**Kick-off: weld ferrule for 1.5 inch sanitary clamp joints**

Our customers build food, drink, laboratory and pharmaceutical lines that must open without tools for cleaning. They need a ferrule to weld to the end of a tube, so that a gasket and a hinged clamp can join it to the next fitting. We will sell the ferrule alone, 30,000 a year. It is a mid-priced fitting: cost matters, but a poor sealing or product surface would lose the customer.

**It must fit**
- Tube: ASTM A270, 38.1 mm outside, 1.65 mm wall. Customers weld under argon without filler.
- Clamp: tri-clamp 50.5, made for a 50.5 mm rim, 2.85 mm thick at the edge, with a back sloping 20° from the face. It can wedge the flange with up to 12 kN all round.
- Gaskets: 35.5 mm opening, 1.7 mm web, bead 1.6 mm high on a 43.5 mm circle. Two beads are in use: a round one of R1.6, and a slimmer one with an R1.2 nose, 23° flanks and an R0.8 flare to 4.0 mm at its root.

**Targets**
- Weld at least 25 mm from the sealing face, to keep its heat away from the seal. Overall length 32 mm at most.
- Mass 80 g at most; metal is a large part of the price.
- Working pressure 10 bar; no yielding at 24 bar.
- Product from -20 °C, steam sterilising at 135 °C.
- Withstands water with some chloride, hot caustic and acid rinses, and 70% ethanol.
- 3-A sanitary standard 63-04, with product surfaces of Ra 0.8 µm or finer.
- No ledge or pocket in the ferrule's bore that keeps a sloped line from draining.

Process and suppliers are open.

# The design

**What the neighbours fix, and what they leave**

The clamp fixes the rim and the slope behind it. The tube fixes the weld end, and the gasket fixes the circle of its groove. I can choose the path of the bore, the length, the groove's section, the blends, the material and the way it is made.

Pressure pushes the joint apart over the gasket's 43.5 mm circle, an area of 1,486 mm². That is 1.5 kN at 10 bar and 3.6 kN at 24 bar. The clamp can add 12 kN of wedging. The flange therefore works harder than the neck, and beyond its root the neck can be thin.

**One piece, with the flange left solid**

The cheapest idea is to flare the end of a piece of tube. The wall is 1.65 mm and the bead needs a groove 1.6 mm deep, so cutting it would leave 0.05 mm. Pressing it instead would raise a ridge on the back, where the clamp has to seat.

A separate flange ring welded to a tube stub has enough metal. It also puts a second weld close to the sealing face, which the 25 mm rule is there to prevent.

I make the ferrule in one piece. The rim is 2.85 mm thick, and the 20° cone rises from it to meet the line of the neck 5.1 mm from the face. The thinnest metal between the groove and the cone is 2.3 mm.

**A straight bore and a square weld end**

A socket that slips over the tube would locate it for welding, but the lap between the two would trap product. A butt joint avoids that. The neck is 38.1 mm outside with a 1.65 mm wall, so the bore is 34.8 mm and runs straight through, level with the tube's.

The weld has no filler, so its metal must come from the two ends. A bevel would take that metal away. The end is square, with only 0.1 mm broken from each edge, which leaves 1.45 mm of flat wall to butt.

A thicker neck, stepped down at the weld, would feel sturdier. A 3 mm wall over 20 mm of neck adds π × 39.45 × 1.35 × 20 = 3,350 mm³, or 26 g, and takes the ferrule to about 91 g. That breaks the 80 g limit for strength the neck doesn't need beyond its root. At 24 bar the hoop stress in the thin neck is 2.4 × 18.2 / 1.65 = 26 MPa.

**Length between two limits**

The weld must be at least 25 mm from the face and the whole may be 32 mm long. I take 28.6 mm, near the middle. A fitter can then reface a damaged end by 3 mm and still keep the weld far enough away. It also leaves 22 mm of plain neck beyond the root fillet, which gives a long grip for machining.

**One groove for two beads**

A groove cut to the slim bead would pinch the round one by about 0.26 mm a side. I make the bottom R1.6 and the depth 1.6 mm, with walls at 23° from the axis, so the round bead goes home.

The slim bead then has a different problem, its flared root. With sharp lips the groove's mouth would be 3.5 mm wide and would catch the 4.0 mm flare. Lips of R0.4 open the mouth to 4.0 mm, and both beads seat. The price is that the slim bead has 0.26 mm of radial clearance at each flank, so it centres less exactly.

Flat lands remain on both sides of the groove: 2.2 mm inside and 1.2 mm outside. The inner one seals close to the bore. The edge break at the bore's mouth reaches 35.0 mm diameter, inside the gasket's 35.5 mm opening, so no rubber lies over it until the gasket is squeezed.

**The clamp's seat and the edges**

Two 20° cones close the faces by 2 × tan 20° = 0.73 mm for each millimetre that the clamp moves inwards. An R2 fillet blends cone into neck, so there is no sharp corner to hold dirt or concentrate stress. It leaves a straight seat 4.5 mm wide, measured radially; R4 would cut that to 3.2 mm. Spread evenly over the seat's 680 mm², 12 kN gives 18 MPa. A real clamp touches less evenly, so local pressure will be higher.

The rim's edges are rounded R0.3 at the face and R0.6 at the cone. They leave 2.1 mm of straight band between them.

**Stainless steel 316L**

304 is cheaper, but chloride pits it sooner because it lacks molybdenum. Ordinary 316 has the molybdenum, but its higher carbon makes the weld zone more prone to corrosion. 316L answers both. Its yield strength is at least 170 MPa, and neither steam nor chilled product troubles it.

**Turned from hollow bar**

Solid 52 mm bar would need about 550 g a piece. Hollow bar of 52 × 32 mm, at 32.6 mm a piece including facing and parting, needs 340 g and leaves 0.75 mm a side on the rim and 1.4 mm in the bore.

A forged blank could waste less, but it needs dies and an anneal. Since the seal, cone, bore and neck all carry close limits, it would still be turned nearly all over. At 30,000 a year I prefer bar.

1. **First chucking:** bore, weld end, neck, fillet, cone and rim are cut together, then the piece is parted off. This keeps the wall even and the clamp's seat true to the bore.
2. **Second chucking:** a collet holds the neck while the sealing face and groove are cut together. The round groove bottom suits a form insert or a small round-nosed tool.
3. **Finishing:** polish inside and out, keeping the face flat within 0.05 mm and the weld end square, then passivate. The open bore lets polishing tools and acid through.

Groove and cone are held to ±0.05 mm by contour tracer. Bore and neck are each held to ±0.05 mm on diameter, to limit the step at the weld.

**Bought parts and fitting on site**

Nothing is bought in except bar, and nothing is assembled before sale. The installer butts the ferrule to the tube, tacks and welds it under argon, and passivates the weld. Then the gasket goes in, the second ferrule is brought up, and the clamp is closed and tightened.

**Check against the brief**

- **Tube:** met. 38.1 mm outside, 1.65 mm wall, square end.
- **Clamp:** met. 50.5 mm rim, 2.85 mm edge, 20° cone.
- **Gaskets:** both beads fit at nominal size, the slim one with 0.26 mm of radial clearance at each flank. The round bead and the slim one's flare have none, so a groove at its tight limit presses about 0.05 mm into them; seating there is to be tested.
- **Weld distance and length:** met, both 28.6 mm.
- **Mass:** met. 8.26 cm³ × 7.9 g/cm³ = 65 g.
- **10 bar working, no yield at 24 bar:** beyond its root the neck meets it, at 26 MPa against a yield of 170 MPa. Bending of the flange and of the neck's root, under pressure and clamp together, has to be worked out before release. It is also to be tested, as is the seal.
- **12 kN clamp load:** to be tested, with a real two-part clamp.
- **-20 to 135 °C:** met by the steel. The gasket sets the joint's limits.
- **Cleaning and chloride:** 316L suits the listed fluids; the customer's own cycle is to be tested. Hydrochloric acid and long soaks in bleach will pit it.
- **3-A 63-04 and Ra 0.8 µm:** the roughness is specified on bore, sealing face and groove. Both are to be confirmed by inspection.
- **Draining:** met in the ferrule, whose bore has no step. At the joint, the gasket's larger opening leaves a recess 0.35 mm deep until squeezing closes it; how far it closes is to be tested.
- **30,000 a year:** turning suits it; machine capacity is to be confirmed.
- **Cost:** not costed. About four fifths of the bar becomes chips, which is the main weakness of this route. Quotes for turned bar and for a forged blank must be compared before the route is fixed.

One more hazard stays open. There is no metal stop between the faces. The user's hand sets the squeeze, and overtightening pushes rubber into the bore. The fitting instructions must give the clamp nut's 2.3 to 3.4 Nm, and a test at that torque must show how far the rubber moves.

design.py (build123d, millimetres) builds the pieces and their assembly, and ends with product, the parts list, where each made piece names the folder of its shop programs. Its other words: bodies: what moves as one, the first standing still; order: each copy with the way it comes from, and how far; part_of: the larger machine; yearly: how many are made in a year; spec: the ratings, loads, sizes and flows of such a product; tolerances: datums, sizes and fits that matter, by piece.

FILE: design.py
"""Sanitary clamp weld ferrule, 1.5 inch, long pattern: one polished piece of 316L."""
from math import atan2, cos, degrees, radians, sin, tan

from build123d import *


LENGTH = 28.6

# Weld end: butts to ASTM A270 sanitary tube, 1.5 inch x 16 gauge
TUBE_D = 38.1
WALL = 1.65
BORE_D = TUBE_D - 2 * WALL  # straight through, with no step or tube stop
END_BREAK = 0.1  # deburred only: the end stays square, for a weld without filler
BORE_BREAK = 0.1  # both mouths; at the sealing face it ends inside the gasket's 35.5 opening

# Flange: tri-clamp 50.5 (ISO 2852); the clamp bears on the back cone
FLANGE_D = 50.5
RIM = 2.85
CONE_ANGLE = 20
FACE_EDGE_R = 0.3
CONE_EDGE_R = 0.6
ROOT_R = 2
ROOT_Z = RIM + (FLANGE_D - TUBE_D) / 2 * tan(radians(CONE_ANGLE))  # where the cone meets the neck
BAND_Z = RIM - CONE_EDGE_R * tan(radians(90 - CONE_ANGLE) / 2)  # where the rim's straight band ends

# Groove for the gasket's bead: tri-clamp 50.5, R1.6; 4 wide at the face, so ISO 2852's slimmer bead fits too
GROOVE_D = 43.5
GROOVE_DEPTH = 1.6
GROOVE_ANGLE = 23  # each wall, from the axis
GROOVE_R = 1.6
LIP_R = 0.4
VEE_DEPTH = GROOVE_DEPTH - GROOVE_R + GROOVE_R / sin(radians(GROOVE_ANGLE))  # where the walls would meet
VEE_HALF = VEE_DEPTH * tan(radians(GROOVE_ANGLE))

TILT = atan2((FLANGE_D - TUBE_D) / 2, LENGTH - END_BREAK - BAND_Z)
LYING = Location((0, 0, FLANGE_D / 2 * cos(TILT) + BAND_Z * sin(TILT)), (0, 90 + degrees(TILT), 0))


def corner(sketch, r, z):
    """The corner of a half section that lies nearest to radius r and height z."""
    return sketch.vertices().sort_by_distance((r, z))[0]


def make_ferrule():
    """The sealing face lies on z = 0, and the neck points along +z."""
    bore, tube, flange, groove = BORE_D / 2, TUBE_D / 2, FLANGE_D / 2, GROOVE_D / 2
    with BuildPart() as ferrule:
        with BuildSketch(Plane.XZ) as section:
            # Flange and neck
            Polygon((bore, 0), (flange, 0), (flange, RIM), (tube, ROOT_Z), (tube, LENGTH), (bore, LENGTH), align=None)
            fillet(corner(section, flange, 0), FACE_EDGE_R)
            fillet(corner(section, flange, RIM), CONE_EDGE_R)
            fillet(corner(section, tube, ROOT_Z), ROOT_R)
            chamfer(corner(section, tube, LENGTH), END_BREAK)
            chamfer([corner(section, bore, z) for z in (0, LENGTH)], BORE_BREAK)
            # Gasket groove
            lips = [(groove - VEE_HALF, 0), (groove + VEE_HALF, 0)]
            Polygon(*lips, (groove, VEE_DEPTH), align=None, mode=Mode.SUBTRACT)
            fillet(corner(section, groove, VEE_DEPTH), GROOVE_R)
            fillet([corner(section, *lip) for lip in lips], LIP_R)
        revolve(axis=Axis.Z)
    return ferrule.part


def lying_at(r, z):
    return list((LYING * Pos(-r, 0, z)).position)


if __name__ == "__main__":
    assembly = Compound(children=[
        LYING * make_ferrule(),  # Ferrule-1
    ])

RATED_BAR = 10  # with an ordinary clamp
SERVICE_C = [-20, 135]  # set by the gasket
WEIGHT_N = 0.64
RA = 0.8  # 3-A sanitary finish
INNER_LAND = [(BORE_D + WALL) / 2, 0, 0]
FINGERS = lying_at(TUBE_D / 2, (ROOT_Z + LENGTH) / 2)

product = {
    "name": "Tri-clamp weld ferrule, 1.5 inch, 316L",
    "yearly": 30000,
    "part_of": "sanitary process pipeline",  # sold alone; tube, gasket, clamp and second ferrule are sold apart
    "pieces": {"Ferrule": {"folder": "ferrule", "material": "stainless steel 316L", "finish": "polished stainless steel"}},
    "bodies": {"ferrule": ["Ferrule-1"]},
    "order": [{"put": ["Ferrule-1"]}],
    "tolerances": {"Ferrule": {
        "general": "ISO 2768-fH",
        "datums": [INNER_LAND, [TUBE_D / 2, 0, LENGTH / 2]],  # sealing face, neck
        "features": [
            {"at": INNER_LAND, "place": 0.025, "ra": RA},  # sealing face, both lands: flat within 0.05
            {"at": [BORE_D / 2, 0, LENGTH / 2], "size": "JS10", "position": 0.1, "ra": RA},  # wetted bore
            {"at": [TUBE_D / 2, 0, LENGTH / 2], "size": "js10", "ra": RA},  # neck, flush with the tube
            {"at": [FLANGE_D / 2, 0, RIM / 2], "size": "js11", "position": 0.1},  # rim, inside the clamp
            {"at": [(TUBE_D - WALL) / 2, 0, LENGTH], "place": 0.2},  # weld end
        ],
        "profiles": [  # faces that are neither flat nor cylindrical: plus or minus, from both datums, by contour tracer
            {"at": [GROOVE_D / 2, 0, GROOVE_DEPTH], "place": 0.05, "ra": RA},  # gasket groove, from lip to lip
            {"at": [(FLANGE_D + TUBE_D) / 4, 0, (RIM + ROOT_Z) / 2], "place": 0.05, "ra": RA},  # clamp cone
        ]}},
    "spec": {
        "size": [None, FLANGE_D, None],
        "grams": 65,
        "mates": [["Ferrule-1", "tri-clamp 50.5"]],
        "wetted": ["Ferrule-1"],
        "meets": ["water", "ethanol", "autoclave"],
        "range_c": SERVICE_C,
        "celsius": SERVICE_C,
        "bar": RATED_BAR,
        "loads": [{"in": "Ferrule-1", "bar": RATED_BAR}],  # the clamp also wedges the cone, with up to 12 kN all round
        "flows": [{"of": "water", "bar": RATED_BAR, "in": lying_at(0, 1), "out": lying_at(0, LENGTH - 1), "bore": BORE_D}],
        "acts": [  # between seating and pulling off, the clamp's own nut is tightened to 2.3 to 3.4 Nm and undone
            {"act": "lift", "mate": "bench", "grip": "Ferrule-1", "at": FINGERS, "by": ["weight"],
             "curve": [[0, 0], [1, WEIGHT_N], [50, WEIGHT_N]], "source": "worked"},
            {"act": "seat on gasket", "mate": "tri-clamp 50.5 gasket", "grip": "Ferrule-1", "at": FINGERS,
             "by": ["gasket bead centring in the groove"], "curve": [[0, 0], [1.2, 1], [GROOVE_DEPTH, 5]], "source": "estimated"},
            {"act": "pull off gasket", "mate": "tri-clamp 50.5 gasket", "grip": "Ferrule-1", "at": FINGERS,
             "by": ["adhesion of the gasket"], "curve": [[0, 0], [0.3, 8], [GROOVE_DEPTH, WEIGHT_N]], "source": "estimated"},
        ],
    },
}
